Hi, I'd like us to add a pipe inspection crawler to the catalogue: a wheeled robot that drives into a drain on a tether and sends back video. The buyers are drainage contractors and small town utilities. They want to see cracks, joints and side connections without digging. We'd sell about 200 a year, and I'd like parts and assembly to stay under €4,000 each.

It has to work in pipes from 120 mm bore upwards. In 200 mm and larger pipes it should run at 12 m/min or better, with at least 20 mm under the belly for silt and rubble. Slower is fine in the small ones. Keep it under 500 mm long including the tether connection, and under 9 kg, because one person lowers it down a manhole on a hook. It should hang roughly level. The camera must look all the way round the pipe wall in 12 seconds or less, and at least 95° off straight ahead to either side. Full HD please, with lights, plus a second view for backing out. It lives in sewage, so IP68 to 10 m, and -10 to 50 °C. A damaged camera head or tether end should be changeable in the van without touching any wiring.

It plugs into the reel we already supply: 120 m of 7 mm tether at about 50 g a metre, with an aramid core good for 150 kg, four power cores and two signal pairs. The reel gives 48 V and up to 4 A for short peaks. Plan on 80 W in steady running. People will haul a stuck crawler out by that tether, so design for 1,500 N straight back, and a 300 N upward snatch at the manhole.

# The design

**Fitting a 120 mm pipe, and pulling 120 m of tether**

Two demands fight here. The smallest pipe wants a narrow machine, and the tether wants a heavy one. The tether weighs 120 × 0.05 = 6 kg, so at a friction of 0.4 it drags with 6 × 9.81 × 0.4 = 24 N on a straight, level run. With wet rubber at 0.5, an 8 kg crawler grips with 8 × 9.81 × 0.5 = 39 N. That leaves 15 N for slopes and bends.

This settles the hull material. The steel body, lid and end blocks come to about 3.5 kg. In aluminium they would save some 2.3 kg, and grip would fall to 28 N, barely above the drag. I choose stainless 304, which also stands sewage without a coating. Mass is useful here up to the 9 kg limit.

One wheel size can't serve both pipe ranges. Wheels of 73 mm fit the small pipe but leave only 8.5 mm under a belly that lies 28 mm below the axles. So six small wheels stay on permanently, and four 110 mm wheels bolt onto the corner ones. Those give 55 - 28 = 27 mm under the belly. The middle pair fills the 160 mm between the corner axles, so in a small pipe a displaced joint meets a wheel there.

The small tyre tapers outward to suit the curved wall and carries on its outer edge. The corner axle screws have low heads, making 119 mm across. In a true 120 mm bore their edges clear the wall by about 0.3 mm.

**Getting power to six wheels**

The obvious layout is a motor on each axle. The motor I need is 68 mm long, and there are only 24.5 mm from the centre plane to the inner wall. It would need a right-angle drive anyway, six times over, and six motors would hurt the cost aim. I use two 22 mm brushless gear motors lying lengthwise, one ahead of the middle axles and one behind. Each drives the middle axle of its side through a 14:28 bevel pair. The sides run independently, so the crawler steers by skidding.

From the middle axle, spur gears reach the corners 80 mm away. An odd number of idlers keeps all wheels of a side turning the same way. A single idler would need 54 teeth at module 1 and reach 28 mm below the axles, as deep as the belly's outer face. Three idlers of 18 teeth between 26-tooth axle gears span 13 + 9 + 18 + 18 + 9 + 13 = 80 mm and stay above the floor of the gear room.

The motor gives 1.5 N m at 86 rpm, so the axles turn at 43 rpm. With about three quarters of the torque getting through, a corner axle has 1.5 × 2 × 0.75 = 2.2 N m; I rate it at 2. Slipping the large wheels at a dry friction of 0.8 takes 8 × 9.81 × 0.8 × 0.055 / 2 = 1.7 N m a side. Wedged in a 200 mm bore they take 1.7 × 100 / 70 = 2.4 N m, over the rating but under the 4 N m peak. Grip still gives out first. Speed is π × 0.11 × 43 = 14.9 m/min on a flat floor. In a 120 mm pipe the small wheels run on their 61.5 mm outer edge, at 8.3 m/min.

At 4 N m peak an idler pin sees 2 × 4 / 0.013 = 615 N. The pins are pressed into an aluminium frame that also cradles the motors on thermal pads. The frame slides in from the rear with its gears already on.

**Keeping the water out**

Each axle is a cartridge: a turned 303 carrier screwed into the hull side, with two 6000 bearings, an O-ring and a two-lip pressure seal. The seal runs on a hardened and ground land of the 420 steel axle. The six carriers are alike, so they need one setup and one spare; only the middle axles are longer, to reach their bevel wheels. The 26-tooth gear is 28 mm over its tips, so it passes through the M30 × 1 port with the cartridge.

Hull, lid and end blocks are milled from 304 bar. Castings would waste less metal, but at 200 a year they bring patterns and porosity checks, and the sealing faces would still be milled. The covers seal on spigots with O-rings. At 10 m the lid's 3 mm roof, 33 mm across, sees about 0.5 × 0.1 × 33² / 3² = 6 MPa as a clamped strip. The hull is filled with dry nitrogen to 0.4 bar, and a pressure sensor reports leaks.

**The haul on the tether**

The aramid is cast into a wedge inside a steel cone. The pull goes through cone, termination, nut, receptacle and tail block to eight M3 screws, and the electrical contacts carry none of it. The tail tends to pivot on its top edge. With both loads at once, the lowest screw takes (1,500 × 43 + 300 × 83.5) × 67 / 11,970 = 500 N, where 11,970 mm² is the sum of the squared screw distances. That is 100 MPa on 5.03 mm², where even soft A2-50 screws yield only at 210 MPa.

**A camera that turns behind a still window**

A head that rolls and tilts in the open needs moving water seals on both axes. I keep a polycarbonate dome and an aluminium barrel still, and let the camera turn inside them. The dome costs some optical quality but removes those seals. It is turned and polished, since 200 a year doesn't pay for an optical mould. Five wires and a steel guard take the knocks.

Roll and tilt each use a 20 rpm micro gear motor through 3:1 gearing, which gives 40° a second and about 0.12 N m. A 60 g ball 10 mm out of balance needs only 0.06 × 9.81 × 0.01 = 0.006 N m. A 12-way slip ring makes the roll endless, and the camera lead leaves the ball through a hollow trunnion. A pin stops the tilt just past 110° each way.

Head and tether use the same coupling: a 14 mm sealed spigot with a square tip that takes twist, drawn in by a threaded nut, with the plug inside. The tether's nut has a straight knurl, 0.6 mm deep, since a smooth one would slip in wet hands. The head's nut lies in a 10.5 mm gap between nose and barrel, too narrow for fingers, so it has six flats, 21 mm across, for a thin spanner from above.

**Leads, assembly and service**

All leads run inside. Those to the control board are flat cables that pass over the motors and plug in from above. The power board sits on an aluminium tray that carries its heat to the tail and comes out with it.

The geared frame goes in first, then the motors through the lid opening, the cartridges from the sides, the nose and tail, the control board and the lid. Two M6 threads let screws jack the lid off its seal. The head and handle follow, then the wheels. To change a head, two guard screws and one nut come off.

**Where it stands against the brief**

- 120 mm pipe: missed in a used drain. With the large wheels off it fits a true, clean bore by only about 0.3 mm at the axle screws; scale or an oval pipe will touch. Before release the wheel sets must become narrower, which takes room from the bearings, seals and handle pivots, and be tried in old pipe. Changing wheels means 20 screws.
- Speed in larger pipes: met, 14.5 m/min against 12, even when the large tyres run on their outer shoulders.
- Belly clearance: met, 27 mm against 20. The middle wheels beside it hang 18.5 mm above a flat floor.
- Length: met for the rigid crawler, 440 mm from guard to tether cone. The second coupling of the tether's leader will trail behind that on flexible cable, beyond 500 mm; whether it counts as the tether connection must still be agreed.
- Mass: met, about 8 kg of 9.
- Hanging level: to be tested. The handle stops at 60°, with its hoop about 6 mm ahead of the middle axles; the centre of mass must be worked out against that.
- Camera: met, a full turn in 9 s of the 12 allowed, 110° each way against 95°, full HD front or rear, one view at a time, with lamps. There is no optical zoom.
- Tether drag: met on paper for a straight, level run. One 90° bend behind the crawler makes it 24 × e^(0.4 × π / 2) = 45 N, above the 39 N of grip, so the reach past bends must be worked out before release.
- 1,500 N and 300 N: to be tested. The tail screws hold by calculation, but the whole path, and the cast wedge above all, needs a pull test.
- 48 V and 80 W: missed at full load. The drives take 2 × 1.2 × 24 = 58 W, and with lamps, cameras, heater, boards and the losses in converters and tether the reel gives 48 × 1.7 = 82 W. The controller must cap the drives' steady current lower. Peaks are met on paper, at 3.3 A of 4 A.
- Reel: eight pins match its cores; that it reads RS-485 and balanced AHD video must be confirmed.
- IP68 to 10 m, and -10 to 50 °C: to be tested.
- Sewage: open. The bare aluminium barrel touches stainless steel and must be anodised; the outer 303 parts pit sooner and must become 316.
- Head change: met, no wiring touched.
- Tether end change: missed. The nut parts tether and crawler in the van, but a damaged end has to be recast and rewired, or the whole tether swapped. Before release a short leader with a coupling at each end must go between the two, to be swapped whole; the second coupling costs more and needs the same pull test.
- Cost: not costed; parts and assembly must be priced against the €4,000. Two drive motors, six identical carriers and no casting patterns or optical mould serve it.

There is no mechanical brake. Shorted windings slow the wheels, so on a steep slope it may creep; whether the buyers' drains call for brakes must be asked. The idler pins' seats in the aluminium are the part of the drive I would watch at stall; the pressure at their edges has yet to be worked out. Four changes are not in the model yet: it still has the wide wheel sets, the bare barrel and the outer 303 parts, and lacks the tether's leader with its second coupling.

design.py (build123d, millimetres) builds the pieces and their assembly, and ends with product, the parts list, where each made piece names the folder of its shop programs. Its other words: bodies: what moves as one, the first standing still; joins: how the copies of a body hold; joints: a tree, each at 0 in the pose drawn; stops: copies that meet at the end of a range; couples: gears, screws, belts and cables; rolls: how it runs on the floor; cables: drawn only; order: each copy with the way it comes from, and how far; show: about six seconds of the product at work; along: threaded on before the wire is fixed; yearly: how many are made in a year; spec: the ratings, loads, sizes and flows of such a product; drives: what moves each axis; tools: tool points with their payload. Part 1 of 4:

FILE: design.py
"""Six-wheeled pipe inspection crawler with a roll-and-tilt dome camera.

x runs forward, y to the left, z up. Chassis sizes are measured from the middle axles;
a station (..._Y) is a distance from the centre plane, a place (..._X) one from the middle axles.
"""

import math

from build123d import *


# ---- Standard sizes
PITCH = {1.6: 0.35, 2: 0.4, 2.5: 0.45, 3: 0.5, 4: 0.7, 5: 0.8, 6: 1}  # ISO metric coarse
CLEAR = {1.6: 1.8, 2: 2.4, 2.5: 2.9, 3: 3.4, 4: 4.5, 5: 5.5}  # ISO 273 clearance holes
CLOSE_M2 = 2.2  # ISO 273, close series
CAP_HEAD = {1.6: (3, 1.6, 1.5), 2: (3.8, 2, 1.5), 2.5: (4.5, 2.5, 2), 3: (5.5, 3, 2.5), 4: (7, 4, 3), 5: (8.5, 5, 4)}  # ISO 4762: across, high, key
BUTTON_HEAD = {3: (5.7, 1.65, 2), 4: (7.6, 2.2, 2.5), 5: (9.5, 2.75, 3)}  # ISO 7380
LOW_HEAD_M5 = (8.5, 3.5, 4)  # DIN 7984; it clears a 120 mm pipe when the large wheels are off
FINE = 1  # pitch of the fine threads
CORD, GROOVE_W, GROOVE_DEEP = 1.5, 2, 1.15  # O-ring cord and its radial groove
THIN_CORD, THIN_GROOVE_W, THIN_GROOVE_DEEP = 1, 1.5, 0.75
FIT = 0.04  # off a spigot's diameter
SLIP = 0.1  # play of a bonded or loose part
PRESS = 0.03  # on a pressed shaft's diameter
TIGHT = 0.02  # off the hole for a bought dowel that is pressed in
SEAT = 0.01  # interference of a pressed bearing ring
BOND = 0.02  # play of a bonded bearing ring
BEARING_D, BEARING_OD, BEARING_W = 10, 19, 5  # 6800 of the camera's roll
AXLE_BEARING_OD, AXLE_BEARING_W = 26, 8  # 6000
PINION_HUB_D, PINION_BEARING_OD, PINION_BEARING_W = 12, 21, 5  # 6801
KEY_W, KEY_SHAFT, KEY_HUB = 3, 1.8, 1.4  # DIN 6885 key and its seats
CLIP_GROOVE_D, CLIP_SLOT, CLIP_T = 9.6, 1.1, 1  # DIN 471 10 x 1
BORE_CLIP_GROOVE_D, BORE_CLIP_SLOT, BORE_CLIP_T = 27.2, 1.3, 1.2  # DIN 472 26 x 1.2

# ---- Body
AXLE_PITCH = 80
BODY_FRONT, BODY_REAR = 100, -108
BODY_HALF, BODY_TOP, BODY_BOTTOM = 30, 43, -28
BEVEL, KEEL_BEVEL = 9.5, 2.5
RAMP_Z, RAMP_ANGLE = -18, 25  # the ramp under the nose, where it crosses the seam
LID_FRONT, LID_REAR, LID_SEAT, LID_GAP = 88, -56, 35.5, 0.15
LID_X = (LID_FRONT + LID_REAR) / 2
LID_SCREW_PITCH, LID_SCREW_Y, LID_SCREW_SEAT, LID_BORE = 45, 23.3, 37, 6
LID_SCREWS = [(LID_X + k * LID_SCREW_PITCH, y) for k in (-1.5, -0.5, 0.5, 1.5) for y in (-LID_SCREW_Y, LID_SCREW_Y)]
JACK_THREAD, JACK_HOLES = 6, [(LID_X + k * LID_SCREW_PITCH, 0) for k in (-1.5, 1.5)]  # two screws turned in here lift the lid off its O-ring
LID_THREAD = 5.5
HATCH_L, HATCH_W, HATCH_R = 126, 39, 8.5  # opening under the lid
LID_SPIGOT, SPIGOT_WALL, LID_ROOF = 4.5, 3, 3
FLOOR, GALLERY_TOP, GALLERY_HALF = -20, 22, 24.5  # the room of the gear trains
GALLERY_REAR, GALLERY_FRONT, GALLERY_R = -54, 85, 16
BAY_TOP, BAY_FRONT, BAY_R = 34, -58, 10.5  # rear bay, open to the tail
TUNNEL_TOP, TUNNEL_FRONT = 26, -38  # from the bay to the gallery
THROAT = (36, -12, 26, 8.5)  # opening to the nose: wide, bottom, top, corner
THROAT_REAR = 70
NOSE_SEAT = (46, -14, 36.5, 8.5)
BAY = (2 * GALLERY_HALF, FLOOR, BAY_TOP, BAY_R)
TUNNEL = (2 * GALLERY_HALF, FLOOR, TUNNEL_TOP, BAY_R)
PORT_THREAD, PORT_SEAL_D, PORT_END_Y = 30, 30.8, 13  # M30 x 1 ports of the axle cartridges
FRAME_SCREWS, FRAME_DOWELS, FLOOR_THREAD, FLOOR_DOWEL = [(-32, 0), (56, 0)], [(-20, 0), (44, 0)], 5.1, 4
DOWEL_SLOT = 0.3  # the second dowel of a pair stands in a slot that is so much longer than wide
LEAD_IN = 0.3  # at the mouth of an O-ring's bore

# ---- Nose and tail
NOSE_FRONT, NOSE_BEVEL, NOSE_SPIGOT = 130, 3.5, 4
TAIL_REAR, TAIL_BEVEL, TAIL_SPIGOT, TAIL_RAMP = -134, 1.5, 4.5, 12
END_FLANGE, FLUTE_W = 4, 6.5  # metal under the screw heads, and the grooves in which they lie
FLUTE_TOP_Z, FLUTE_SIDE_Y, FLUTE_SIDE_Z = 39.5, 27, 27.5
NOSE_FLUTES = [(s * y, z, 90 - s * turn) for s in (-1, 1) for y, z, turn in ((11.5, FLUTE_TOP_Z, 0), (FLUTE_SIDE_Y, FLUTE_SIDE_Z, 90), (FLUTE_SIDE_Y, 8, 90))]  # y, z, and the way it is open
NOSE_FLUTES += [(s * 25, -10, -90) for s in (-1, 1)]  # under the ramp
NOSE_SCREWS = [(y, z) for y, z, _ in NOSE_FLUTES]
TAIL_FLUTES = [(y, FLUTE_TOP_Z, 90) for y in (-18.5, 0, 18.5)] + [(s * FLUTE_SIDE_Y, z, 90 - s * 90) for s in (-1, 1) for z in (FLUTE_SIDE_Z, -16)] + [(0, -24, -90)]
TAIL_SCREWS = [(y, z) for y, z, _ in TAIL_FLUTES]
END_THREAD = 4.8
NOSE_ROOM, NOSE_FLOOR = (39, -8, 33.5, 5.5), 109.5
TAIL_ROOM, TAIL_FLOOR = (42, -12, 30.5, 6.5), -121
HEAD_Z = 7
LAMP_ARC, LAMP_ANGLE, LAMP_MOUTH, LAMP_D, LAMP_DEEP = 27, 42, 12, 8.5, 8
LAMP_WAY_D, LAMP_WAY_OFF = 3.3, 2.5  # hole for the leads
LAMP_GROOVE_D, LAMP_GROOVE_W, LAMP_GROOVE_DEPTH = 9.9, 1.4, 3  # for an O-ring round each lens
NOSE_LAMPS = [(LAMP_ARC * math.sin(math.radians(a)), HEAD_Z + LAMP_ARC * math.cos(math.radians(a)), -a) for a in (-LAMP_ANGLE, 0, LAMP_ANGLE)]  # y, z, turn
TAIL_LAMPS = [(-15.5, 25, 0), (15.5, 25, 0)]
TETHER_Z, TETHER_THREAD, TETHER_SEAL_D = 0, 20, 20.8  # M20 x 1 port of the tether's receptacle
REAR_CAMERA_Z, WINDOW_D, WINDOW_T = 23, 16, 2.5
VALVES = [(-18, 13), (18, 13)]  # M5 ports of the relief valve and the fill valve

# ---- Couplings of camera head and tether: a sealed spigot whose square tip takes the twist; depths run from the flange's seat
SPIGOT_D, SPIGOT_ROUND, SPIGOT_L, SPIGOT_GROOVES = 14, 6.7, 10.6, (2.9, 5.7)
SEAL_BORE_L, ROUND_BORE_L, SOCKET_L, SQUARE, SQUARE_R = 7, 7.6, 11, 11.2, 2.8
PLUG_D, PLUG_L, PLUG_NOSE = 8, 14, 9  # the plug's key enters before the square and the nut's thread

# ---- Tether termination; places run back from the tail's face
RECEPTACLE_STUD, RECEPTACLE_D, RECEPTACLE_FLATS, RECEPTACLE_FLANGE, RECEPTACLE_END, RECEPTACLE_BORE = 11, 28, 24, 4, 14, 7
INSERT_D, INSERT_L = 10, 6
TETHER_NUT_THREAD, TETHER_NUT_D, TETHER_NUT_START, TETHER_NUT_THREAD_END, TETHER_NUT_END = 22, 26, 6.5, 15.4, 20
KNURLS, KNURL_W = 48, 1.2  # grooves round the tether's nut, half as deep as wide
TERMINATION_FLANGE_D, TERMINATION_FLANGE_END, TERMINATION_D, TERMINATION_BORE, TERMINATION_END = 20.8, 17, 18, 6.5, 34
CONE_THREAD, CONE_D, CONE_TIP_D, CONE_START, CONE_THREAD_END, CONE_TIP = 16, 20, 12, 26, 35.4, 57.5
TETHER_D, WEDGE_D, WEDGE_START, WEDGE_END = 7, 13, 37, 52  # the tether's aramid is cast into a wedge, which its pull draws into the cone

# ---- Gear train
MODULE, AXLE_TEETH, IDLER_TEETH, BACKLASH = 1, 26, 18, 0.08
GEAR_Y, GEAR_W, GEAR_HUB_D, GEAR_HUB_L, GEAR_BOSS_D, GEAR_BORE = 17.9, 6, 17, 2.9, 12.6, 10
IDLER_XS = [way * MODULE * ((AXLE_TEETH + IDLER_TEETH) / 2 + k * IDLER_TEETH) for way in (-1, 1) for k in range(3)]
BUSH_D, BUSH_OD, BUSH_L = 7, 9, 5  # ISO 3547
PIN_SHANK_D, PIN_SHANK_L, PIN_JOURNAL_L, PIN_HEAD_D, PIN_HEAD_T = 6, 4.5, 5.25, 8.4, 1.15
PINION_TEETH, CROWN_TEETH, BEVEL_FACE, PINION_COLLAR_D, PINION_BACK = 14, 28, 5, 13.6, 22
CROWN_SEAT_Y, CROWN_HUB_D, CROWN_SCREW_Y, CROWN_SCREW_L, SET_POINT = 7.3, 19, 12.9, 5, 1.1
MOTOR_D, MOTOR_L, MOTOR_X, MOTOR_Y, MOTOR_BOSS_D, MOTOR_SHAFT_D, MOTOR_PCD = 22, 68, 26, 1.5, 12, 6, 17
SHAFT_FLAT = 0.5  # depth of the flat on each motor's shaft
RAIL_FRONT, RAIL_REAR, FRAME_HALF, FRAME_TOP, RAIL_T, FRAME_BASE, FRAME_BEVEL = 68, -64, 17.5, 17, 4.7, 4, 4
CRADLE_X, FRAME_END, CRADLE_TOP, CHANNEL_R = 61, 81, -9.2, 8.5  # under each motor's winding, whose heat it leads to the hull
MOTOR_PAD_L, MOTOR_PAD_ARC = 18, 70
CROWN_WINDOW = 30  # in the rails, for the bevel wheels
RAIL_Y = FRAME_HALF - RAIL_T / 2
BULKHEAD_X, BULKHEAD_HALF, BULKHEAD_BOTTOM, MOTOR_WALL, BULKHEAD_RECESS_D, MOTOR_SPOT_D = 15.6, 12.78, -13, 3, 17, 3.9
BULKHEAD_T = MOTOR_X - BULKHEAD_X
BAR_W, BAR_T, BAR_HALF, BAR_THREAD = 8, 5, 19, 5.8
BAR_X = MOTOR_X - BAR_W / 2

# ---- Boards
BOARD_T, SMALL_BOARD_T, STANDOFF_L, STANDOFF_THREAD = 1.6, 1, 5, 6.7
CONTROL_X, CONTROL_L, CONTROL_W, CONTROL_HOLES = 15, 106, 37, 98
POWER_X, POWER_L, POWER_W, POWER_HOLES = -83, 38, 42, 30
POWER_POSTS, CONTROL_POSTS = ([(x + i * span / 2, j * RAIL_Y) for i in (-1, 1) for j in (-1, 1)] for x, span in ((POWER_X, POWER_HOLES), (CONTROL_X, CONTROL_HOLES)))
BOARD_Z = FRAME_TOP + STANDOFF_L
END_SOCKET_X, PHASE_SOCKET_X, SIDE_SOCKET = 49, 40.2, (41.5, 11)  # from the control board's middle; all its plugs go in from above
INLET_Y, LINE_Y, REAR_CAMERA_Y, LINK_SOCKET_Y, TAIL_SOCKET = -3.1, 6.5, 8.5, -6.5, (-7.5, 17)  # sockets of the power board
TRAY_FRONT, TRAY_HALF, TRAY_DECK, TRAY_BOSS_D, TRAY_THREAD = -64.5, 18.5, (15, 17), 6, 4.2  # it carries the power board, and its heat to the tail
TRAY_LEG_T, TRAY_FOOT, TRAY_GAP, TRAY_NOTCH_X = 4, -9, 19, -105  # two legs, one each side of socket and camera
TRAY_SCREWS = [(-14, -5), (14, -5)]
PAD_X, PAD_L, PAD_W, PAD_T, PAD_GAP = -81, 7, 6, 1, 0.8  # thermal pad under the 24 V converter
CRADLE_R = MOTOR_D / 2 + PAD_GAP
LAMP_BOARD_D, LENS_H = 8.3, 5

# ---- Axle cartridge
CARRIER_FLANGE_D, CARRIER_FLANGE_T, CARRIER_FLATS, CARRIER_RIM, CARRIER_D = 36, 4, 32, 1, 31.4
RELIEF = 1.6  # a fine thread's relief lies this much under its diameter
INNER_BEARING_Y = GALLERY_HALF
BORE_CLIP_Y = INNER_BEARING_Y + AXLE_BEARING_W  # the circlip lies between the two outer rings
OUTER_BEARING_Y = BORE_CLIP_Y + BORE_CLIP_T
LAND_Y = OUTER_BEARING_Y + AXLE_BEARING_W  # the seal runs on the axle's shoulder
LAND_D, SEAL_Y, SEAL_OD, SEAL_W, CARRIER_END_Y = 12, 41.9, 28, 7, 48.9
AXLE_END_Y, AXLE_FLATS, FLATS_PLAY, AXLE_FLAT_L, AXLE_THREAD, AXLE_TIP = 53.3, 8, 0.1, 4, 8.6, 0.9
GEAR_SEAT_Y, LAND_END_Y = GEAR_Y - GEAR_HUB_L, AXLE_END_Y - AXLE_FLAT_L
CORNER_TIP_Y, MIDDLE_TIP_Y, DIMPLE_D = GEAR_SEAT_Y - CLIP_SLOT - AXLE_TIP, 5.5, 3
CORNER_KEY_L, MIDDLE_KEY_L, KEY_END_Y = 8, 16, 24

# ---- Wheels
SMALL_D, SMALL_Y, SMALL_W, SMALL_LAND, SMALL_NOSE_D, SMALL_LUGS, SMALL_GROOVE = 73, 37, 14, 7.5, 61.5, 20, (4.2, 3)  # groove: wide, deep
HUB_BORE, HUB_D, HUB_FLANGE_D, HUB_FLANGE_T, HUB_THREAD = 38, 50, 54, 1.5, 5.2
DISC_D, DISC_Y, DISC_RIM_Y, DISC_FACE_Y, DISC_FACE_D, DISC_RECESS = 56, 49.5, 52, 56, 38, (14, 1)
DISC_PCD, DISC_SCREWS, DISC_SCREW_TURN, DISC_SCREW_Y, DISC_SPOT_D = 44, 6, 45, 52.6, 6.5
WHEEL_PCD, WHEEL_SCREWS = 31, 5
LARGE_D, LARGE_W, LARGE_LUGS, LARGE_GROOVE, LARGE_SHOULDER = 110, 15, 36, (3.6, 3), (3.5, 1.2)  # shoulder: along the axis, radial
RIM_D, RIM_SEAT_D, RIM_DISH_D, RIM_FLOOR, RIM_FLANGE, RIM_BORE, RIM_RECESS = 91, 87, 82, 2.5, 1.5, 11, 1.2
WHEEL_TURNS = {-AXLE_PITCH: 3, 0: 0, AXLE_PITCH: 1}  # teeth by which each axle stands turned

# ---- Handle
ROD_D, HOOP_R, HOOP_X, ROD_END_X, ROD_FLATS, ROD_FLAT_L = 6, 29.5, -55, 6, 4, 32
HOOP_Z, HOOP_SLOPE = 44.72, 3.5  # at the start of the bend
HOOP_SCREWS = [35, 45, 55]  # along the rod from the start of the bend
LINK_T, LINK_W, LINK_TAIL, LINK_KNEE, LINK_KNEE_R = 2.5, 8.5, 29.5, 90, 30
LINK_HOLE, LINK_SINK = CLEAR[3], 6.72  # for ISO 10642 M3
LINK_Y = HOOP_R + ROD_FLATS / 2
PIVOT, PIVOT_D, PIVOT_BORE, PIVOT_EYE_D, PIVOT_FLANGE_D, PIVOT_THREAD = (64, 27.5), 6, 4.1, 11, 9, 6.9
HANDLE_SWING, STOP_D, STOP_R, STOP_WAY, STOP_DEEP, HEEL_L = 60, 5, 10, -8, 6, 9  # swung up, the hoop stands over the centre of mass

# ---- Guard
GUARD_T, GUARD_W, GUARD_Y, GUARD_Z = 2.5, 5, 29, -18.5  # y: outside of the legs; z: underside of the loop
GUARD_LOOP_R, GUARD_TIP, GUARD_JOG = 33.5, 248.5, (147, 152)
GUARD_SCREW, GUARD_EAR_R, ARCH_R, ARCH_BORE_R, ARCH_END_Z, GUARD_THREAD = (24, 17.5), 5, 19.5, 12.5, 0, 6.4

# ---- Camera head, outside
NECK_D, NECK_BORE, NECK_FLANGE_X, NECK_FLANGE_T, NECK_FLANGE_D, NECK_THREAD, NECK_MOUTH_D, NECK_SEAL_D = 14, 5, 120.5, 2.5, 16.8, 12, 9, 12.1
COUPLING_THREAD, COUPLING_D, COUPLING_FLATS, COUPLING_X, COUPLING_END_X, SOCKET_THREAD_L = 18, 23.5, 21, 130.7, 140, 7.5
SOCKET_FLANGE_D, SOCKET_FLANGE_T, SOCKET_SCREW_Y, SOCKET_SEAL_D = 20, 2.5, 12.5, 15
BARREL_X, BARREL_TAIL_D, CONE_END_X, BARREL_D, BARREL_END_X, BARREL_THREAD = 140.5, 20, 149, 48, 190, 51
BARREL_WELL, BARREL_FLOOR_X, BARREL_BORE, FRAME_SEAT_D = (146, 28), 150, 44.2, 45.1
BAND_X, HEAD_D, COLLAR_X, COLLAR_END_X, SEAM_TURN, SEAM_W = 161.5, 53, 180, 198, 10, 0.7
COLLAR_GAP, COLLAR_RELIEF, BAND_PRESS = 0.2, 2.5, 0.09
BEAD_D, BEAD_L, BEAD_RAMP, BEAD_GROOVE_W = 47.3, 0.9, 0.8, 2  # the band is a tight fit, and its bead snaps into a groove of the barrel
BEAD_GROOVE_X, BEAD_GROOVE_D = BAND_X - SLIP, BEAD_D - SLIP
DOME_D, DOME_WALL, DOME_X, DOME_FLANGE_X, DOME_FLANGE_D, DOME_FLANGE_T = 45, 2, 184, 190.2, 49.4, 2.5
CAGE_X, CAGE_RING_D, CAGE_RING_BORE, CAGE_RING_L, CAGE_PLAY = 195, 51.4, 46.8, 4, 0.06
WIRE_D, WIRE_HOLE, WIRE_R, WIRES, WIRE_TURN, WIRE_STRAIGHT, WIRE_BEND_R, WIRE_BEND, WIRE_TIP = 2, 2.05, 23.9, 5, 28, 27, 15, 55, 9
TILT_X, TILT_RANGE = 216, 110

# ---- Camera head, inside
FINE_MODULE, MICRO_TEETH, ROLL_TEETH, TILT_IDLER_TEETH, FINE_BACKLASH = 0.5, 16, 48, 18, 0.05
MICRO_W, MICRO_H, MICRO_GEARS, MICRO_CAN, MICRO_SHAFT_D, MICRO_SHAFT_L, MICRO_APART = 12, 10, 9, 12, 3, 6.4, 9
MICRO_WALL, MICRO_SPOT, MICRO_BOSS_HOLE, PINION_W = 3, (3.4, 1.7), 4.2, 3
ROLL_MOTOR_R = FINE_MODULE * (MICRO_TEETH + ROLL_TEETH) / 2
ROLL_FRAME_X, ROLL_RIM_BORE, ROLL_HUB_D, ROLL_HUB_X, SLIP_SEAT_D = 176, 42, 21.8, 160, 17.5
ROLL_FACE_X = ROLL_FRAME_X + MICRO_WALL
CLOCK_R, CLOCK_X, CLOCK_TURN = 22.35, 180.6, 180  # a dowel in the barrel's wall keys roll frame and dome
SPACER_L, SPACER_BORE, COLLAR_D = 3.5, 16, 11.6
ROLL_BEARING_XS = (ROLL_FACE_X - 2 * BEARING_W - SPACER_L, ROLL_FACE_X - BEARING_W)
HEAD_BOARD_D, HEAD_BOARD_BORE, HEAD_BOARD_NOTCH, HEAD_POST_R, HEAD_POST_TURNS = 43, 23, 13.5, 16.3, (55, 180, -55)
HEAD_SOCKET_R, PLUG_LEAD_TURN, SLIP_LEAD_TURN, ROLL_LEAD_TURN = 16.5, 127, -112, 86
HOME_TURN, HOME_D = 150, 4
SPINDLE_BORE, SPINDLE_SHOULDER, CORE_X, CORE_SCREW_Z, SPINDLE_SPOT = 5.5, 0.5, 184.5, 8.6, (4.2, 2.4)
CORE_DOWEL_HOLE, CORE_DOWEL_R, CORE_DOWEL_TURNS = 2.55, 9.2, (28, 208)
CORE_R, CORE_HALF, CORE_END_X, CORE_SLOT, CORE_THREAD, CORE_WAY = 19.5, 13.3, 205, 12.4, 4.2, (1.5, 6)
BALL_R, BALL_LEFT, BALL_RIGHT, BALL_GAP = 19, 10.3, 13, 0.5
TILT_IDLER_X = TILT_X - FINE_MODULE * (ROLL_TEETH + TILT_IDLER_TEETH) / 2
TILT_MOTOR_X = TILT_IDLER_X - FINE_MODULE * (MICRO_TEETH + TILT_IDLER_TEETH) / 2
CHEEK_T, CHEEK_HALF, CHEEK_R, CHEEK_WAIST_X, CHEEK_NOTCH_X = 3, 11.3, 9, 204, 196.5
CHEEK_HOLE_Z, CHEEK_DOWEL_X, CHEEK_SCREW_X, CHEEK_SPOT = 8.7, 187.5, 193, (4.2, 1.5)
TRUNNION_D, TRUNNION_OD, TRUNNION_W, TRUNNION_BORE, TRUNNION_SHOULDER_D = 4, 9, 4, 2.2, 5.5  # 684 bearings
TILT_SPIGOT, TILT_PIN_D, TILT_PIN_DEEP, TILT_STOP_R, DOWEL_D, DOWEL_L, DOWEL_DEEP = (6, 3), 3, 5.8, 11.1, 2.5, 6, 3
TILT_IDLER_W, TRUNNION_END, TILT_PIN_END = 2.6, 16.5, 17.9
ANGLE_MAGNET, HOME_MAGNET = (8, 3), (3, 2)
CAMERA_D, CAMERA_L, CAMERA_LENS_D, CAMERA_LENS_L, CAMERA_SEAT, CAMERA_WELL = 14, 13, 8, 4.5, 1, (11, -6)
HEATER_D, HEATER_T = 10, 1.5  # it warms the ball, and the ball the dome's window 1.5 mm from it
RING_D, RING_BORE, RING_SEAT, RING_WAY_D, RING_WAY_R, RING_WAY_END = 19, 9, 15, 4, 6.6, -2.5
STRIP_X, STRIP_W = 197, 11
SLEEVE_WALL = 0.25  # sleeves where leads pass through metal


# ---- Helpers
def sin(angle):
    return math.sin(math.radians(angle))


def cos(angle):
    return math.cos(math.radians(angle))


def tan(angle):
    return math.tan(math.radians(angle))


def polar(radius, angle):
    return radius * cos(angle), radius * sin(angle)


def outline(*corners, plane=Plane.XY):
    """A closed sketch through corners (u, v) or (u, v, size): a chamfer if size is positive, a fillet if negative."""
    with BuildSketch(plane) as sketch:
        with BuildLine():
            Polyline(*[c[:2] for c in corners], close=True)
        make_face()
        for u, v, size in (c for c in corners if len(c) > 2):
            corner = sketch.vertices().sort_by_distance((u, v, 0))[0]
            chamfer(corner, size) if size > 0 else fillet(corner, -size)
    return sketch.sketch


def lathe_section(*corners):
    """The half section of a turned piece, from corners (diameter, z) or (diameter, z, size)."""
    return outline(*[(c[0] / 2, *c[1:]) for c in corners], plane=Plane.XZ)


def ring_section(bore, outside, length, edge=0.3):
    return lathe_section((bore, 0, edge), (outside, 0, edge), (outside, length, edge), (bore, length, edge))


def across(x):
    """The plane square to the crawler at x; its sketch has y to the right and z up."""
    return Plane.YZ.offset(x)


def on_end(x, spots, way=1):
    """Places on an end face at x that looks forward (1) or back (-1)."""
    return [Plane((x, y, z), x_dir=(0, way, 0), z_dir=(way, 0, 0)) for y, z, *_ in spots]


def on_side(side, y, x=0, z=0, turn=0):
    """A place on the left (1) or right (-1) side with its z outward; turn is counter-clockwise as seen from the right."""
    return Location((x, side * y, z)) * Rotation(0, -turn, 0) * Rotation(-90 * side, 0, 0)


def room(x, sizes, inset=0):
    """A rounded opening (wide, bottom, top, corner) on the plane across x."""
    wide, bottom, top, corner = sizes
    with BuildSketch(across(x)) as sketch:
        with Locations((0, (bottom + top) / 2)):
            RectangleRounded(wide - 2 * inset, top - bottom - 2 * inset, corner - inset)
    return sketch.sketch


def hatch(z, inset=0):
    with BuildSketch(Plane.XY.offset(z)) as sketch:
        with Locations((LID_X, 0)):
            RectangleRounded(HATCH_L - 2 * inset, HATCH_W - 2 * inset, HATCH_R - inset)
    return sketch.sketch


def gallery():
    """The floor of the room that is undercut for the gear trains."""
    with BuildSketch(Plane.XY.offset(FLOOR)) as sketch:
        with Locations(((GALLERY_FRONT + GALLERY_REAR) / 2, 0)):
            RectangleRounded(GALLERY_FRONT - GALLERY_REAR, 2 * GALLERY_HALF, GALLERY_R)
    return sketch.sketch


def hull_section(x):
    """The section that body, lid, nose and tail share."""
    return outline((-BODY_HALF, BODY_BOTTOM, KEEL_BEVEL), (BODY_HALF, BODY_BOTTOM, KEEL_BEVEL), (BODY_HALF, BODY_TOP, BEVEL), (-BODY_HALF, BODY_TOP, BEVEL), plane=across(x))


def flutes(x, places):
    """Round-bottomed grooves in which the end blocks' screws lie."""
    with BuildSketch(across(x)) as sketch:
        for y, z, way in places:
            with Locations(Location((y, z), way) * Location((FLUTE_W / 2, 0))):
                SlotCenterToCenter(FLUTE_W, FLUTE_W)
    return sketch.sketch


def bored(d, depth):
    """A flat-bottomed hole, down from the current places."""
    Cylinder(d / 2, depth, align=(Align.CENTER, Align.CENTER, Align.MAX), mode=Mode.SUBTRACT)


def point_of(d):
    return d / 2 / tan(59)


def drilled(d, depth):
    """A hole that ends in the drill's point, down from the current places."""
    add(Solid.revolve(lathe_section((0, 0), (d, 0), (d, -depth), (0, -depth - point_of(d))).face(), 360, Axis.Z), mode=Mode.SUBTRACT)


def core_depth(d, depth):
    """How deep the core hole under a blind thread is drilled."""
    return round(depth + 1.6 * PITCH[d], 1)


def tapped(d, depth):
    """A blind thread over its core hole, down from the current places."""
    drilled(d - PITCH[d], core_depth(d, depth))
    bored(d, depth)


def reamed(d, depth):
    """A blind reamed hole over its drilled one, down from the current places."""
    drilled(round(d - 0.2, 1), depth + 0.6)
    bored(d, depth)


def post(d, length, start=0, mode=Mode.ADD):
    """A cylinder on the z axis of the current places."""
    with Locations((0, 0, start)):
        Cylinder(d / 2, length, align=(Align.CENTER, Align.CENTER, Align.MIN), mode=mode)


def rims(piece, d):
    """The full circles of that diameter on a piece."""
    return piece.edges().filter_by(GeomType.CIRCLE).filter_by(lambda e: e.is_closed and abs(2 * e.radius - d) < 0.001)


def lamp_way(lamp):
    """Where a lamp's leads go through to the room behind it."""
    y, z, turn = lamp
    return y + LAMP_WAY_OFF * sin(turn), z - LAMP_WAY_OFF * cos(turn)


def lamp_seats(x, lamps, way):
    with Locations(*on_end(x, lamps, way)):
        CounterSinkHole(LAMP_D / 2, LAMP_MOUTH / 2, LAMP_DEEP, counter_sink_angle=90)
        post(LAMP_GROOVE_D, LAMP_GROOVE_W, -LAMP_GROOVE_DEPTH - LAMP_GROOVE_W, Mode.SUBTRACT)
    with Locations(*on_end(x, map(lamp_way, lamps), way)):
        bored(LAMP_WAY_D, NOSE_FRONT - NOSE_FLOOR)


def square(plane, inset=0):
    """The square of a coupling."""
    with BuildSketch(plane) as sketch:
        RectangleRounded(SQUARE - 2 * inset, SQUARE - 2 * inset, SQUARE_R - inset)
    return sketch.sketch


def spigot_corners(seat):
    """The round part of a coupling's spigot with its two O-ring grooves, up to the flange at seat."""
    outside, floor = SPIGOT_D - FIT, SPIGOT_D - 2 * THIN_GROOVE_DEEP
    grooves = [c for z in (seat - depth for depth in SPIGOT_GROOVES[::-1]) for c in ((outside, z), (floor, z), (floor, z + THIN_GROOVE_W), (outside, z + THIN_GROOVE_W))]
    return [(outside, seat - SPIGOT_ROUND, 0.2), *grooves, (outside, seat)]


def spigot_tip(piece, seat):
    """The square tip of a coupling's spigot, and the seat of its plug."""
    extrude(square(Plane.XY.offset(seat - SPIGOT_L), SLIP / 2), SPIGOT_L - SPIGOT_ROUND)
    post(PLUG_D, PLUG_L, seat - SPIGOT_L, Mode.SUBTRACT)
    chamfer(piece.faces().sort_by(Axis.Z)[0].edges(), 0.3)


def flank(module, teeth, backlash, addendum=1.0, dedendum=1.25):
    """Radius and angle from the tooth's middle along a 20 degree involute: root, start of the involute, middle, tip."""
    pitch = module * teeth / 2
    base, root, tip = pitch * cos(20), pitch - dedendum * module, pitch + addendum * module
    involute = lambda r: math.sqrt((r / base) ** 2 - 1) - math.acos(base / r)
    half = lambda r: math.degrees((math.pi * module / 2 - backlash) / (2 * pitch) + involute(pitch) - involute(max(r, base)))
    start = max(base, root + 0.2 * module)
    return [(root, half(root) + math.degrees(0.15 * module / root))] + [(r, half(r)) for r in (start, (start + tip) / 2, tip)]


def gear_outline(module, teeth, backlash, z=0):
    """Spur teeth, the first on +x."""
    root, start, middle, tip = flank(module, teeth, backlash)
    with BuildLine() as tooth:
        for s in (-1, 1):
            Line(*[polar(r, s * a) for r, a in (root, start)])
            ThreePointArc(*[polar(r, s * a) for r, a in (start, middle, tip)])
        CenterArc((0, 0), tip[0], -tip[1], 2 * tip[1])
        CenterArc((0, 0), root[0], root[1], 360 / teeth - 2 * root[1])
    with BuildSketch(Plane.XY.offset(z)) as sketch:
        make_face([edge.rotate(Axis.Z, k * 360 / teeth) for k in range(teeth) for edge in tooth.edges()])
    return sketch.sketch


NOSE_RAMP = Plane((BODY_FRONT, 0, RAMP_Z), x_dir=(cos(RAMP_ANGLE), 0, sin(RAMP_ANGLE)), z_dir=(-sin(RAMP_ANGLE), 0, cos(RAMP_ANGLE)))
TAIL_RAMP_PLANE = Plane((TAIL_REAR + TAIL_RAMP, 0, BODY_BOTTOM), x_dir=(1, 0, -1), z_dir=(1, 0, 1))
SIDES = (-1, 1)  # right, left
AXLES = [(side, x) for side in SIDES for x in (-AXLE_PITCH, 0, AXLE_PITCH)]

# The hoop's plane: x along the rods from the start of the bend.
HOOP = Location((HOOP_X, 0, HOOP_Z), (0, HOOP_SLOPE, 0))


def on_hoop(along):
    return HOOP_X + along * cos(HOOP_SLOPE), HOOP_Z - along * sin(HOOP_SLOPE)


KNEE = on_hoop(LINK_KNEE)
STOP = PIVOT[0] + STOP_R * cos(STOP_WAY), PIVOT[1] + STOP_R * sin(STOP_WAY)
HEEL_WAY = STOP_WAY + math.degrees(math.asin((LINK_W + STOP_D) / 2 / STOP_R)) + HANDLE_SWING


# ---- Hull
def make_body():
    with BuildPart() as body:
        extrude(hull_section(BODY_REAR), BODY_FRONT - BODY_REAR, dir=(1, 0, 0))
        split(bisect_by=NOSE_RAMP)
        with Locations((LID_X, 0, LID_SEAT)):
            Box(LID_FRONT - LID_REAR, 2 * BODY_HALF, BEVEL, align=(Align.CENTER, Align.CENTER, Align.MIN), mode=Mode.SUBTRACT)
        extrude(hatch(FLOOR), LID_SEAT - FLOOR, mode=Mode.SUBTRACT)
        chamfer([e for e in body.edges().filter_by_position(Axis.Z, LID_SEAT, LID_SEAT) if abs(e.center().X - LID_X) < HATCH_L / 2 + 1 and abs(e.center().Y) < HATCH_W / 2 + 1], 0.4)
        extrude(gallery(), GALLERY_TOP - FLOOR, mode=Mode.SUBTRACT)
        extrude(room(BODY_REAR, BAY), BAY_FRONT - BODY_REAR, mode=Mode.SUBTRACT)
        extrude(room(BAY_FRONT, TUNNEL), TUNNEL_FRONT - BAY_FRONT, mode=Mode.SUBTRACT)
        extrude(room(THROAT_REAR, THROAT), BODY_FRONT - THROAT_REAR, mode=Mode.SUBTRACT)
        extrude(room(BODY_FRONT, NOSE_SEAT), -NOSE_SPIGOT - 0.3, mode=Mode.SUBTRACT)
        for end in (0, -1):  # lead-ins for the O-rings
            chamfer(body.faces().filter_by(Plane.YZ).sort_by(Axis.X)[end].inner_wires()[0].edges(), 0.4)
        with Locations(*[on_side(side, BODY_HALF, x) for side, x in AXLES]):
            bored(PORT_THREAD - FINE, BODY_HALF - PORT_END_Y)
            bored(PORT_THREAD, BODY_HALF - GALLERY_HALF + 2 * FINE)
            CounterSinkHole(PORT_SEAL_D / 2, PORT_SEAL_D / 2 + LEAD_IN, GROOVE_W, counter_sink_angle=90)
        with Locations(*[on_side(side, BODY_HALF, *PIVOT) for side in SIDES]):
            tapped(4, PIVOT_THREAD)
        with Locations(*[on_side(side, BODY_HALF, *STOP) for side in SIDES]):
            reamed(STOP_D - TIGHT, STOP_DEEP)
        with Locations(*[(x, y, LID_SEAT) for x, y in LID_SCREWS]):
            tapped(3, LID_THREAD)
        with Locations(*on_end(BODY_FRONT, NOSE_SCREWS), *on_end(BODY_REAR, TAIL_SCREWS, -1)):
            tapped(3, END_THREAD)
        with Locations(*[(x, y, FLOOR) for x, y in FRAME_SCREWS]):
            tapped(4, FLOOR_THREAD)
        with Locations(*[(x, y, FLOOR) for x, y in FRAME_DOWELS]):
            reamed(3 - TIGHT, FLOOR_DOWEL)
    return body.part


def make_lid():
    foot = LID_SEAT - LID_SPIGOT
    with BuildPart() as lid:
        extrude(hull_section(LID_REAR + LID_GAP), LID_FRONT - LID_REAR - 2 * LID_GAP, dir=(1, 0, 0))
        split(bisect_by=Plane.XY.offset(LID_SEAT))
        extrude(hatch(foot, FIT), LID_SPIGOT)
        chamfer(lid.faces().sort_by(Axis.Z)[0].edges(), 0.3)
        groove = foot + (LID_SPIGOT - GROOVE_W) / 2
        extrude(hatch(groove), GROOVE_W, mode=Mode.SUBTRACT)
        extrude(hatch(groove, GROOVE_DEEP), GROOVE_W)
        extrude(hatch(foot, SPIGOT_WALL), BODY_TOP - LID_ROOF - foot, mode=Mode.SUBTRACT)
        with Locations(*[(x, y, BODY_TOP) for x, y in LID_SCREWS]):
            CounterBoreHole(CLEAR[3] / 2, LID_BORE / 2, BODY_TOP - LID_SCREW_SEAT, BODY_TOP - LID_SEAT)
        with Locations(*[(x, y, BODY_TOP) for x, y in JACK_HOLES]):
            bored(JACK_THREAD, BODY_TOP - LID_SEAT)
    return lid.part


def end_spigot(block, x, seat, length):
    """The spigot of an end block with its O-ring groove; length is negative toward the rear."""
    way = math.copysign(1, length)
    extrude(room(x, seat, FIT), length)
    chamfer(block.faces().filter_by(Plane.YZ).sort_by(Axis.X)[-1 if way > 0 else 0].edges(), 0.3)
    groove = x + (length - GROOVE_W) / 2
    extrude(room(groove, seat), GROOVE_W, mode=Mode.SUBTRACT)
    extrude(room(groove, seat, GROOVE_DEEP), GROOVE_W)


def make_nose_block():
    with BuildPart() as nose:
        extrude(hull_section(BODY_FRONT), NOSE_FRONT - BODY_FRONT, dir=(1, 0, 0))
        split(bisect_by=NOSE_RAMP)
        chamfer([e for e in nose.faces().sort_by(Axis.X)[-1].edges() if e.center().Z > 0], NOSE_BEVEL)
        end_spigot(nose, BODY_FRONT, NOSE_SEAT, -NOSE_SPIGOT)
        extrude(room(NOSE_FLOOR, NOSE_ROOM), BODY_FRONT - NOSE_SPIGOT - NOSE_FLOOR, mode=Mode.SUBTRACT)
        extrude(flutes(BODY_FRONT + END_FLANGE, NOSE_FLUTES), NOSE_FRONT - BODY_FRONT, mode=Mode.SUBTRACT)
        with Locations(*on_end(BODY_FRONT, NOSE_SCREWS, -1)):
            bored(CLEAR[3], END_FLANGE)
        lamp_seats(NOSE_FRONT, NOSE_LAMPS, 1)
        with Locations(*on_end(NOSE_FRONT, [(0, HEAD_Z)])):
            bored(COUPLING_THREAD - FINE, NOSE_FRONT - NECK_FLANGE_X)
            bored(COUPLING_THREAD, SOCKET_THREAD_L)
        with Locations(*on_end(NECK_FLANGE_X, [(0, HEAD_Z)])):
            CounterSinkHole(SPIGOT_D / 2, SPIGOT_D / 2 + LEAD_IN, SEAL_BORE_L, counter_sink_angle=90)
            bored(SPIGOT_D - 0.3, ROUND_BORE_L)
        extrude(square(on_end(NECK_FLANGE_X, [(0, HEAD_Z)])[0]), -SOCKET_L, mode=Mode.SUBTRACT)
        with Locations(*on_end(NOSE_FRONT, [(s * GUARD_SCREW[0], GUARD_SCREW[1]) for s in SIDES])):
            tapped(4, GUARD_THREAD)
        with Locations(*on_end(NOSE_FLOOR, [(s * SOCKET_SCREW_Y, HEAD_Z) for s in SIDES], -1)):
            tapped(3, END_THREAD)
    return nose.part


def make_tail_block():
    wall = TAIL_FLOOR - TAIL_REAR
    with BuildPart() as tail:
        extrude(hull_section(TAIL_REAR), BODY_REAR - TAIL_REAR, dir=(1, 0, 0))
        chamfer([e for e in tail.faces().sort_by(Axis.X)[0].edges()], TAIL_BEVEL)
        split(bisect_by=TAIL_RAMP_PLANE)
        end_spigot(tail, BODY_REAR, BAY, TAIL_SPIGOT)
        extrude(room(TAIL_FLOOR, TAIL_ROOM), BODY_REAR + TAIL_SPIGOT - TAIL_FLOOR, mode=Mode.SUBTRACT)
        extrude(flutes(BODY_REAR - END_FLANGE, TAIL_FLUTES), TAIL_REAR - BODY_REAR, mode=Mode.SUBTRACT)
        with Locations(*on_end(BODY_REAR, TAIL_SCREWS)):
            bored(CLEAR[3], END_FLANGE)
        lamp_seats(TAIL_REAR, TAIL_LAMPS, -1)
        with Locations(*on_end(TAIL_REAR, [(0, TETHER_Z)], -1)):
            bored(TETHER_THREAD, wall)
            CounterSinkHole(TETHER_SEAL_D / 2, TETHER_SEAL_D / 2 + LEAD_IN, GROOVE_W, counter_sink_angle=90)
        with Locations(*on_end(TAIL_REAR, [(0, REAR_CAMERA_Z)], -1)):
            CounterBoreHole((CAMERA_D + SLIP) / 2, (WINDOW_D + SLIP) / 2, WINDOW_T, wall)
        with Locations(*on_end(TAIL_REAR, VALVES, -1)):
            bored(5, wall)
        with Locations(*on_end(TAIL_FLOOR, TRAY_SCREWS)):
            tapped(3, END_THREAD)
    return tail.part


def tray_notch():
    with BuildSketch() as sketch:
        with Locations((TRAY_NOTCH_X, 0)):
            RectangleRounded(1.5 * TRAY_GAP, TRAY_GAP, 5.5, align=(Align.MAX, Align.CENTER))
    return sketch.sketch


def make_power_tray():
    (under, deck), start = TRAY_DECK, TAIL_FLOOR + TRAY_LEG_T
    low = Align.CENTER, Align.CENTER, Align.MIN
    with BuildPart() as tray:
        section = outline((TAIL_FLOOR, TRAY_FOOT), (start, TRAY_FOOT), (start, under), (TRAY_FRONT, under), (TRAY_FRONT, deck), (TAIL_FLOOR, deck), plane=Plane.XZ)
        extrude(section, TRAY_HALF, both=True)
        extrude(tray_notch(), BOARD_Z, both=True, mode=Mode.SUBTRACT)
        with Locations((PAD_X, 0, deck)):
            Box(PAD_L, PAD_W, BOARD_Z - PAD_GAP - deck, align=low)
        with Locations(*POWER_POSTS):
            post(TRAY_BOSS_D, BOARD_Z - deck, deck)
        with Locations(*[(x, y, BOARD_Z) for x, y in POWER_POSTS]):
            tapped(2.5, TRAY_THREAD)
        with Locations(*on_end(start, TRAY_SCREWS)):
            bored(CLEAR[3], TRAY_LEG_T)
    return tray.part


# ---- Tether termination; z runs back from the tail's face
INSERT_END = RECEPTACLE_END - SOCKET_L


def make_tether_receptacle():
    stud_relief, nut_relief, insert_seat, bore_floor = TETHER_THREAD - RELIEF, TETHER_NUT_THREAD - RELIEF, INSERT_END - INSERT_L, RECEPTACLE_END - ROUND_BORE_L
    with BuildPart() as receptacle:
        revolve(lathe_section(
            (RECEPTACLE_BORE, -RECEPTACLE_STUD, 0.5), (TETHER_THREAD, -RECEPTACLE_STUD, 0.6), (TETHER_THREAD, -GROOVE_W), (stud_relief, -GROOVE_W), (stud_relief, 0),
            (RECEPTACLE_D, 0, 0.3), (RECEPTACLE_D, RECEPTACLE_FLANGE, 0.5), (nut_relief, RECEPTACLE_FLANGE), (nut_relief, RECEPTACLE_FLANGE + 2), (TETHER_NUT_THREAD, RECEPTACLE_FLANGE + 2),
            (TETHER_NUT_THREAD, RECEPTACLE_END, 0.6), (SPIGOT_D, RECEPTACLE_END, LEAD_IN), (SPIGOT_D, bore_floor), (INSERT_D + SLIP, bore_floor), (INSERT_D + SLIP, insert_seat),
            (RECEPTACLE_BORE, insert_seat)), Axis.Z)
        extrude(square(Plane.XY.offset(INSERT_END)), SOCKET_L, mode=Mode.SUBTRACT)
        with PolarLocations(RECEPTACLE_FLATS / 2, 2):  # spanner flats
            Box(RECEPTACLE_FLANGE, RECEPTACLE_D, RECEPTACLE_FLANGE, align=(Align.MIN, Align.CENTER, Align.MIN), mode=Mode.SUBTRACT)
    return receptacle.part


def make_tether_termination():
    relief = CONE_THREAD - RELIEF
    with BuildPart() as termination:
        revolve(lathe_section((TERMINATION_BORE, RECEPTACLE_END - SPIGOT_ROUND), *spigot_corners(RECEPTACLE_END), (TERMINATION_FLANGE_D, RECEPTACLE_END, 0.3), (TERMINATION_FLANGE_D, TERMINATION_FLANGE_END),
                              (TERMINATION_D, TERMINATION_FLANGE_END), (TERMINATION_D, CONE_START), (relief, CONE_START), (relief, CONE_START + 2), (CONE_THREAD, CONE_START + 2),
                              (CONE_THREAD, TERMINATION_END, 0.6), (TERMINATION_BORE, TERMINATION_END, 1)), Axis.Z)
        spigot_tip(termination, RECEPTACLE_END)
    return termination.part


def make_tether_nut():
    core, bore = TETHER_NUT_THREAD - FINE, TERMINATION_D + SLIP
    with BuildPart() as nut:
        revolve(lathe_section((TETHER_NUT_THREAD, TETHER_NUT_START), (TETHER_NUT_D, TETHER_NUT_START, 0.8), (TETHER_NUT_D, TETHER_NUT_END, 0.8), (bore, TETHER_NUT_END, 0.3),
                              (bore, TERMINATION_FLANGE_END), (core, TERMINATION_FLANGE_END), (core, TETHER_NUT_THREAD_END), (TETHER_NUT_THREAD, TETHER_NUT_THREAD_END)), Axis.Z)
        with PolarLocations(TETHER_NUT_D / 2, KNURLS):
            Box(KNURL_W * sin(45), KNURL_W * sin(45), 2 * TETHER_NUT_D, rotation=(0, 0, 45), mode=Mode.SUBTRACT)
    return nut.part


def make_tether_cone():
    core, mouth = CONE_THREAD - FINE, TETHER_D + 2 * SLIP
    with BuildPart() as cone:
        revolve(lathe_section((CONE_THREAD, CONE_START), (CONE_D, CONE_START, 0.3), (CONE_D, WEDGE_START), (CONE_TIP_D, CONE_TIP, 0.5), (mouth, CONE_TIP, 1), (mouth, WEDGE_END),
                              (WEDGE_D, WEDGE_START), (core, WEDGE_START), (core, CONE_THREAD_END), (CONE_THREAD, CONE_THREAD_END)), Axis.Z)
    return cone.part


# ---- Drive
def channel():
    """The deep part of the frame between its two cradles."""
    with BuildSketch(Plane.XY.offset(CRADLE_TOP)) as sketch:
        RectangleRounded(2 * CRADLE_X, 2 * (FRAME_HALF - RAIL_T), CHANNEL_R)
    return sketch.sketch


def make_drive_frame():
    with BuildPart() as frame:
        extrude(outline((-FRAME_HALF, FLOOR, FRAME_BEVEL), (FRAME_HALF, FLOOR, FRAME_BEVEL), (FRAME_HALF, CRADLE_TOP), (-FRAME_HALF, CRADLE_TOP), plane=across(0)), FRAME_END, both=True)
        with Locations(*[on_end(0, [(side * MOTOR_Y, 0)], side)[0] for side in SIDES]):
            bored(2 * CRADLE_R, FRAME_END)
        with Locations(*[(RAIL_REAR, s * RAIL_Y, CRADLE_TOP) for s in SIDES]):
            Box(RAIL_FRONT - RAIL_REAR, RAIL_T, FRAME_TOP - CRADLE_TOP, align=(Align.MIN, Align.CENTER, Align.MIN))
        extrude(channel(), FLOOR + FRAME_BASE - CRADLE_TOP, mode=Mode.SUBTRACT)
        with Locations(*[(s * BAR_X, 0, FRAME_TOP) for s in SIDES]):
            Box(BAR_W, 2 * FRAME_HALF, 2 * BAR_T, mode=Mode.SUBTRACT)
        with BuildSketch(Plane.XZ):
            with Locations((0, FRAME_TOP / 2)):
                SlotCenterToCenter(FRAME_TOP, CROWN_WINDOW, rotation=90)
        extrude(amount=FRAME_HALF, both=True, mode=Mode.SUBTRACT)
        with Locations(*[on_side(1, FRAME_HALF, x) for x in IDLER_XS]):
            bored(PIN_SHANK_D, 2 * FRAME_HALF)
        with Locations(*[(i * BAR_X, j * RAIL_Y, FRAME_TOP - BAR_T) for i in SIDES for j in SIDES]):
            tapped(3, BAR_THREAD)
        with Locations(*[(x, y, FRAME_TOP) for x, y in CONTROL_POSTS]):
            tapped(2.5, STANDOFF_THREAD)
        with BuildSketch(Plane.XY.offset(FLOOR)):
            with Locations(*FRAME_SCREWS):
                Circle(CLEAR[4] / 2)
            with Locations(FRAME_DOWELS[0]):
                Circle(3 / 2)
            with Locations(FRAME_DOWELS[1]):
                SlotCenterToCenter(DOWEL_SLOT, 3 + FIT)
        extrude(amount=FRAME_BASE, mode=Mode.SUBTRACT)
    return frame.part


MOTOR_HOLES = [polar(MOTOR_PCD / 2, a) for a in (30, 150, 270)]


def make_motor_bulkhead():
    """It holds the pinion's bearing and the motor in line. Its origin lies on the axles' level, in the face toward the bevels; the motor stands toward +x."""
    bar = FRAME_TOP - BAR_T
    with BuildPart() as bulkhead:
        with Locations((BULKHEAD_T, 0, bar)):
            Box(BAR_W - FIT, 2 * BAR_HALF, BAR_T, align=(Align.MAX, Align.CENTER, Align.MIN))
        extrude(outline((-BULKHEAD_HALF, BULKHEAD_BOTTOM), (BULKHEAD_HALF, BULKHEAD_BOTTOM), (BULKHEAD_HALF, bar), (-BULKHEAD_HALF, bar), plane=across(0)), BULKHEAD_T, dir=(1, 0, 0))
        with Locations(*on_end(0, [(-MOTOR_Y, 0)], -1)):
            CounterSinkHole((PINION_BEARING_OD - SEAT) / 2, PINION_BEARING_OD / 2 + LEAD_IN, PINION_BEARING_W, counter_sink_angle=90)
            CounterBoreHole(MOTOR_BOSS_D / 2, BULKHEAD_RECESS_D / 2, BULKHEAD_T - MOTOR_WALL)
            with Locations(*MOTOR_HOLES):
                CounterBoreHole(CLOSE_M2 / 2, MOTOR_SPOT_D / 2, BULKHEAD_T - MOTOR_WALL)
        with Locations(*[(BULKHEAD_T - BAR_W / 2, s * RAIL_Y, FRAME_TOP) for s in SIDES]):
            bored(CLEAR[3], BAR_T)
    return bulkhead.part

def make_bearing_carrier():
    """z is the station."""
    relief, thread_end, flange_end, groove_end = PORT_THREAD - RELIEF, BODY_HALF - GROOVE_W, BODY_HALF + CARRIER_FLANGE_T, BORE_CLIP_Y + BORE_CLIP_SLOT
    with BuildPart() as carrier:
        revolve(lathe_section(
            (AXLE_BEARING_OD, GALLERY_HALF, 0.3), (PORT_THREAD, GALLERY_HALF, 0.6), (PORT_THREAD, thread_end), (relief, thread_end), (relief, BODY_HALF),
            (CARRIER_FLANGE_D, BODY_HALF, 0.3), (CARRIER_FLANGE_D, flange_end, 0.5), (CARRIER_D, flange_end), (CARRIER_D, CARRIER_END_Y, 0.4),
            (SEAL_OD, CARRIER_END_Y, 0.4), (SEAL_OD, SEAL_Y), (AXLE_BEARING_OD, SEAL_Y, 0.3), (AXLE_BEARING_OD, groove_end), (BORE_CLIP_GROOVE_D, groove_end),
            (BORE_CLIP_GROOVE_D, BORE_CLIP_Y), (AXLE_BEARING_OD, BORE_CLIP_Y)), Axis.Z)
        with Locations((0, 0, BODY_HALF + CARRIER_RIM)):  # spanner flats; a rim stays over the O-ring
            with PolarLocations(CARRIER_FLATS / 2, 2):
                Box(CARRIER_FLANGE_T, CARRIER_FLANGE_D, CARRIER_FLANGE_T, align=(Align.MIN, Align.CENTER, Align.MIN), mode=Mode.SUBTRACT)
    return carrier.part


def make_bearing_spacer():
    with BuildPart() as spacer:
        revolve(ring_section(SPACER_BORE, BEARING_OD - 0.1, SPACER_L), Axis.Z)
    return spacer.part


def axle(tip, lead_in, key):
    """A stub axle from the station tip outward; z is the station."""
    with BuildPart() as piece:
        revolve(lathe_section((0, tip), (BEARING_D, tip, lead_in), (BEARING_D, LAND_Y), (LAND_D, LAND_Y), (LAND_D, LAND_END_Y, 0.7), (BEARING_D, LAND_END_Y), (BEARING_D, AXLE_END_Y, 0.5), (0, AXLE_END_Y)), Axis.Z)
        with Locations((0, 0, LAND_END_Y)):
            with PolarLocations((AXLE_FLATS - FLATS_PLAY) / 2, 2):
                Box(BEARING_D, BEARING_D, AXLE_FLAT_L, align=(Align.MIN, Align.CENTER, Align.MIN), mode=Mode.SUBTRACT)
        with BuildSketch(across(BEARING_D / 2)):
            with Locations((0, KEY_END_Y - key / 2)):
                SlotOverall(key, KEY_W, rotation=90)
        extrude(amount=-KEY_SHAFT, mode=Mode.SUBTRACT)
        with Locations((0, 0, AXLE_END_Y)):
            tapped(5, AXLE_THREAD)
    return piece.part


def make_corner_axle():
    with BuildPart() as piece:
        add(axle(CORNER_TIP_Y, 0.3, CORNER_KEY_L))
        revolve(outline((CLIP_GROOVE_D / 2, GEAR_SEAT_Y - CLIP_SLOT), (BEARING_D, GEAR_SEAT_Y - CLIP_SLOT), (BEARING_D, GEAR_SEAT_Y), (CLIP_GROOVE_D / 2, GEAR_SEAT_Y), plane=Plane.XZ), Axis.Z, mode=Mode.SUBTRACT)
    return piece.part


def make_middle_axle():
    """The cone point of the bevel wheel's set screw goes into its dimple."""
    with BuildPart() as piece:
        add(axle(MIDDLE_TIP_Y, 1, MIDDLE_KEY_L))
        with Locations(Plane((0, BEARING_D / 2, CROWN_SCREW_Y), z_dir=(0, 1, 0))):
            Cone(0, DIMPLE_D / 2, DIMPLE_D / 2, align=(Align.CENTER, Align.CENTER, Align.MAX), mode=Mode.SUBTRACT)
    return piece.part


def keyway():
    """A hub's keyway toward +x, right through."""
    Box(BEARING_D / 2 + KEY_HUB, KEY_W, 4 * BODY_HALF, align=(Align.MIN, Align.CENTER, Align.CENTER), mode=Mode.SUBTRACT)


def make_axle_gear():
    """z is the station."""
    with BuildPart() as gear:
        extrude(gear_outline(MODULE, AXLE_TEETH, BACKLASH, GEAR_Y), GEAR_W, dir=(0, 0, 1))
        post(GEAR_HUB_D, GEAR_HUB_L, GEAR_SEAT_Y)
        post(GEAR_BOSS_D, INNER_BEARING_Y - GEAR_Y - GEAR_W, GEAR_Y + GEAR_W)
        post(GEAR_BORE, BODY_HALF, mode=Mode.SUBTRACT)
        chamfer(rims(gear, GEAR_BORE), 0.3)
        keyway()
    return gear.part


def make_idler_gear():
    with BuildPart() as gear:
        extrude(gear_outline(MODULE, IDLER_TEETH, BACKLASH), GEAR_W, dir=(0, 0, 1))
        post(BUSH_OD, GEAR_W, mode=Mode.SUBTRACT)
        chamfer(rims(gear, BUSH_OD), 0.3)
    return gear.part


def make_idler_pin():
    """Its shoulder lies on z = 0."""
    shank, journal, top = PIN_SHANK_D + PRESS, BUSH_D - FIT, PIN_JOURNAL_L + PIN_HEAD_T
    with BuildPart() as pin:
        revolve(lathe_section((0, -PIN_SHANK_L), (shank, -PIN_SHANK_L, 0.4), (shank, 0), (journal, 0), (journal, PIN_JOURNAL_L), (PIN_HEAD_D, PIN_JOURNAL_L), (PIN_HEAD_D, top, 0.3), (0, top)), Axis.Z)
    return pin.part


# ---- Wheels; z is the station
def axle_seat():
    """The pocket in a disc that takes the axle's flats."""
    with BuildSketch(Plane.XY.offset(DISC_Y)) as sketch:
        RectangleRounded(AXLE_FLATS, BEARING_D + FIT, 1.8)
    return sketch.sketch


def make_wheel_disc():
    back, (recess_d, recess) = SMALL_Y + SMALL_W, DISC_RECESS
    with BuildPart() as disc:
        revolve(lathe_section((CLEAR[5], DISC_Y), (HUB_BORE - FIT, DISC_Y, 0.4), (HUB_BORE - FIT, back), (DISC_D, back), (DISC_D, DISC_RIM_Y, 0.2), (DISC_FACE_D, DISC_FACE_Y),
                              (recess_d, DISC_FACE_Y), (recess_d, DISC_FACE_Y - recess), (CLEAR[5], DISC_FACE_Y - recess)), Axis.Z)
        extrude(axle_seat(), AXLE_END_Y - DISC_Y, mode=Mode.SUBTRACT)
        with Locations((0, 0, DISC_FACE_Y)):
            with PolarLocations(DISC_PCD / 2, DISC_SCREWS, start_angle=DISC_SCREW_TURN):
                CounterBoreHole(CLEAR[3] / 2, DISC_SPOT_D / 2, DISC_FACE_Y - DISC_SCREW_Y)
            with PolarLocations(WHEEL_PCD / 2, WHEEL_SCREWS):
                Hole(2)
    return disc.part


def make_wheel_hub():
    end, flange = SMALL_Y + SMALL_W, SMALL_Y + HUB_FLANGE_T
    with BuildPart() as hub:
        revolve(lathe_section((HUB_BORE, SMALL_Y, 0.4), (HUB_FLANGE_D, SMALL_Y, 0.3), (HUB_FLANGE_D, flange), (HUB_D, flange), (HUB_D, end, 0.5), (HUB_BORE, end, 0.4)), Axis.Z)
        with Locations((0, 0, end)):
            with PolarLocations(DISC_PCD / 2, DISC_SCREWS, start_angle=DISC_SCREW_TURN):
                tapped(3, HUB_THREAD)
    return hub.part


def make_small_tyre():
    end, flange, land, (wide, deep) = SMALL_Y + SMALL_W, SMALL_Y + HUB_FLANGE_T, SMALL_Y + SMALL_LAND, SMALL_GROOVE
    with BuildPart() as tyre:
        revolve(lathe_section((HUB_FLANGE_D, SMALL_Y), (SMALL_D, SMALL_Y, 1), (SMALL_D, land, -8), (SMALL_NOSE_D, end), (HUB_D, end), (HUB_D, flange), (HUB_FLANGE_D, flange)), Axis.Z)
        groove = outline((SMALL_D / 2 - deep, SMALL_Y), (SMALL_D / 2 + 1, SMALL_Y), (SMALL_D / 2 + 1, end), (SMALL_NOSE_D / 2 - 1, end), (SMALL_D / 2 - deep, land), plane=Plane.XZ)
        with PolarLocations(0, SMALL_LUGS, start_angle=180 / SMALL_LUGS):
            add(Solid.extrude(groove.face().moved(Location((0, -wide / 2, 0))), (0, wide, 0)), mode=Mode.SUBTRACT)
    return tyre.part


def rim_seat():
    """The rim's flanges and the bed between them, from the inner side out."""
    start, end = DISC_FACE_Y, DISC_FACE_Y + LARGE_W
    return [(RIM_D, start), (RIM_D, start + RIM_FLANGE), (RIM_SEAT_D, start + RIM_FLANGE), (RIM_SEAT_D, end - RIM_FLANGE), (RIM_D, end - RIM_FLANGE), (RIM_D, end)]
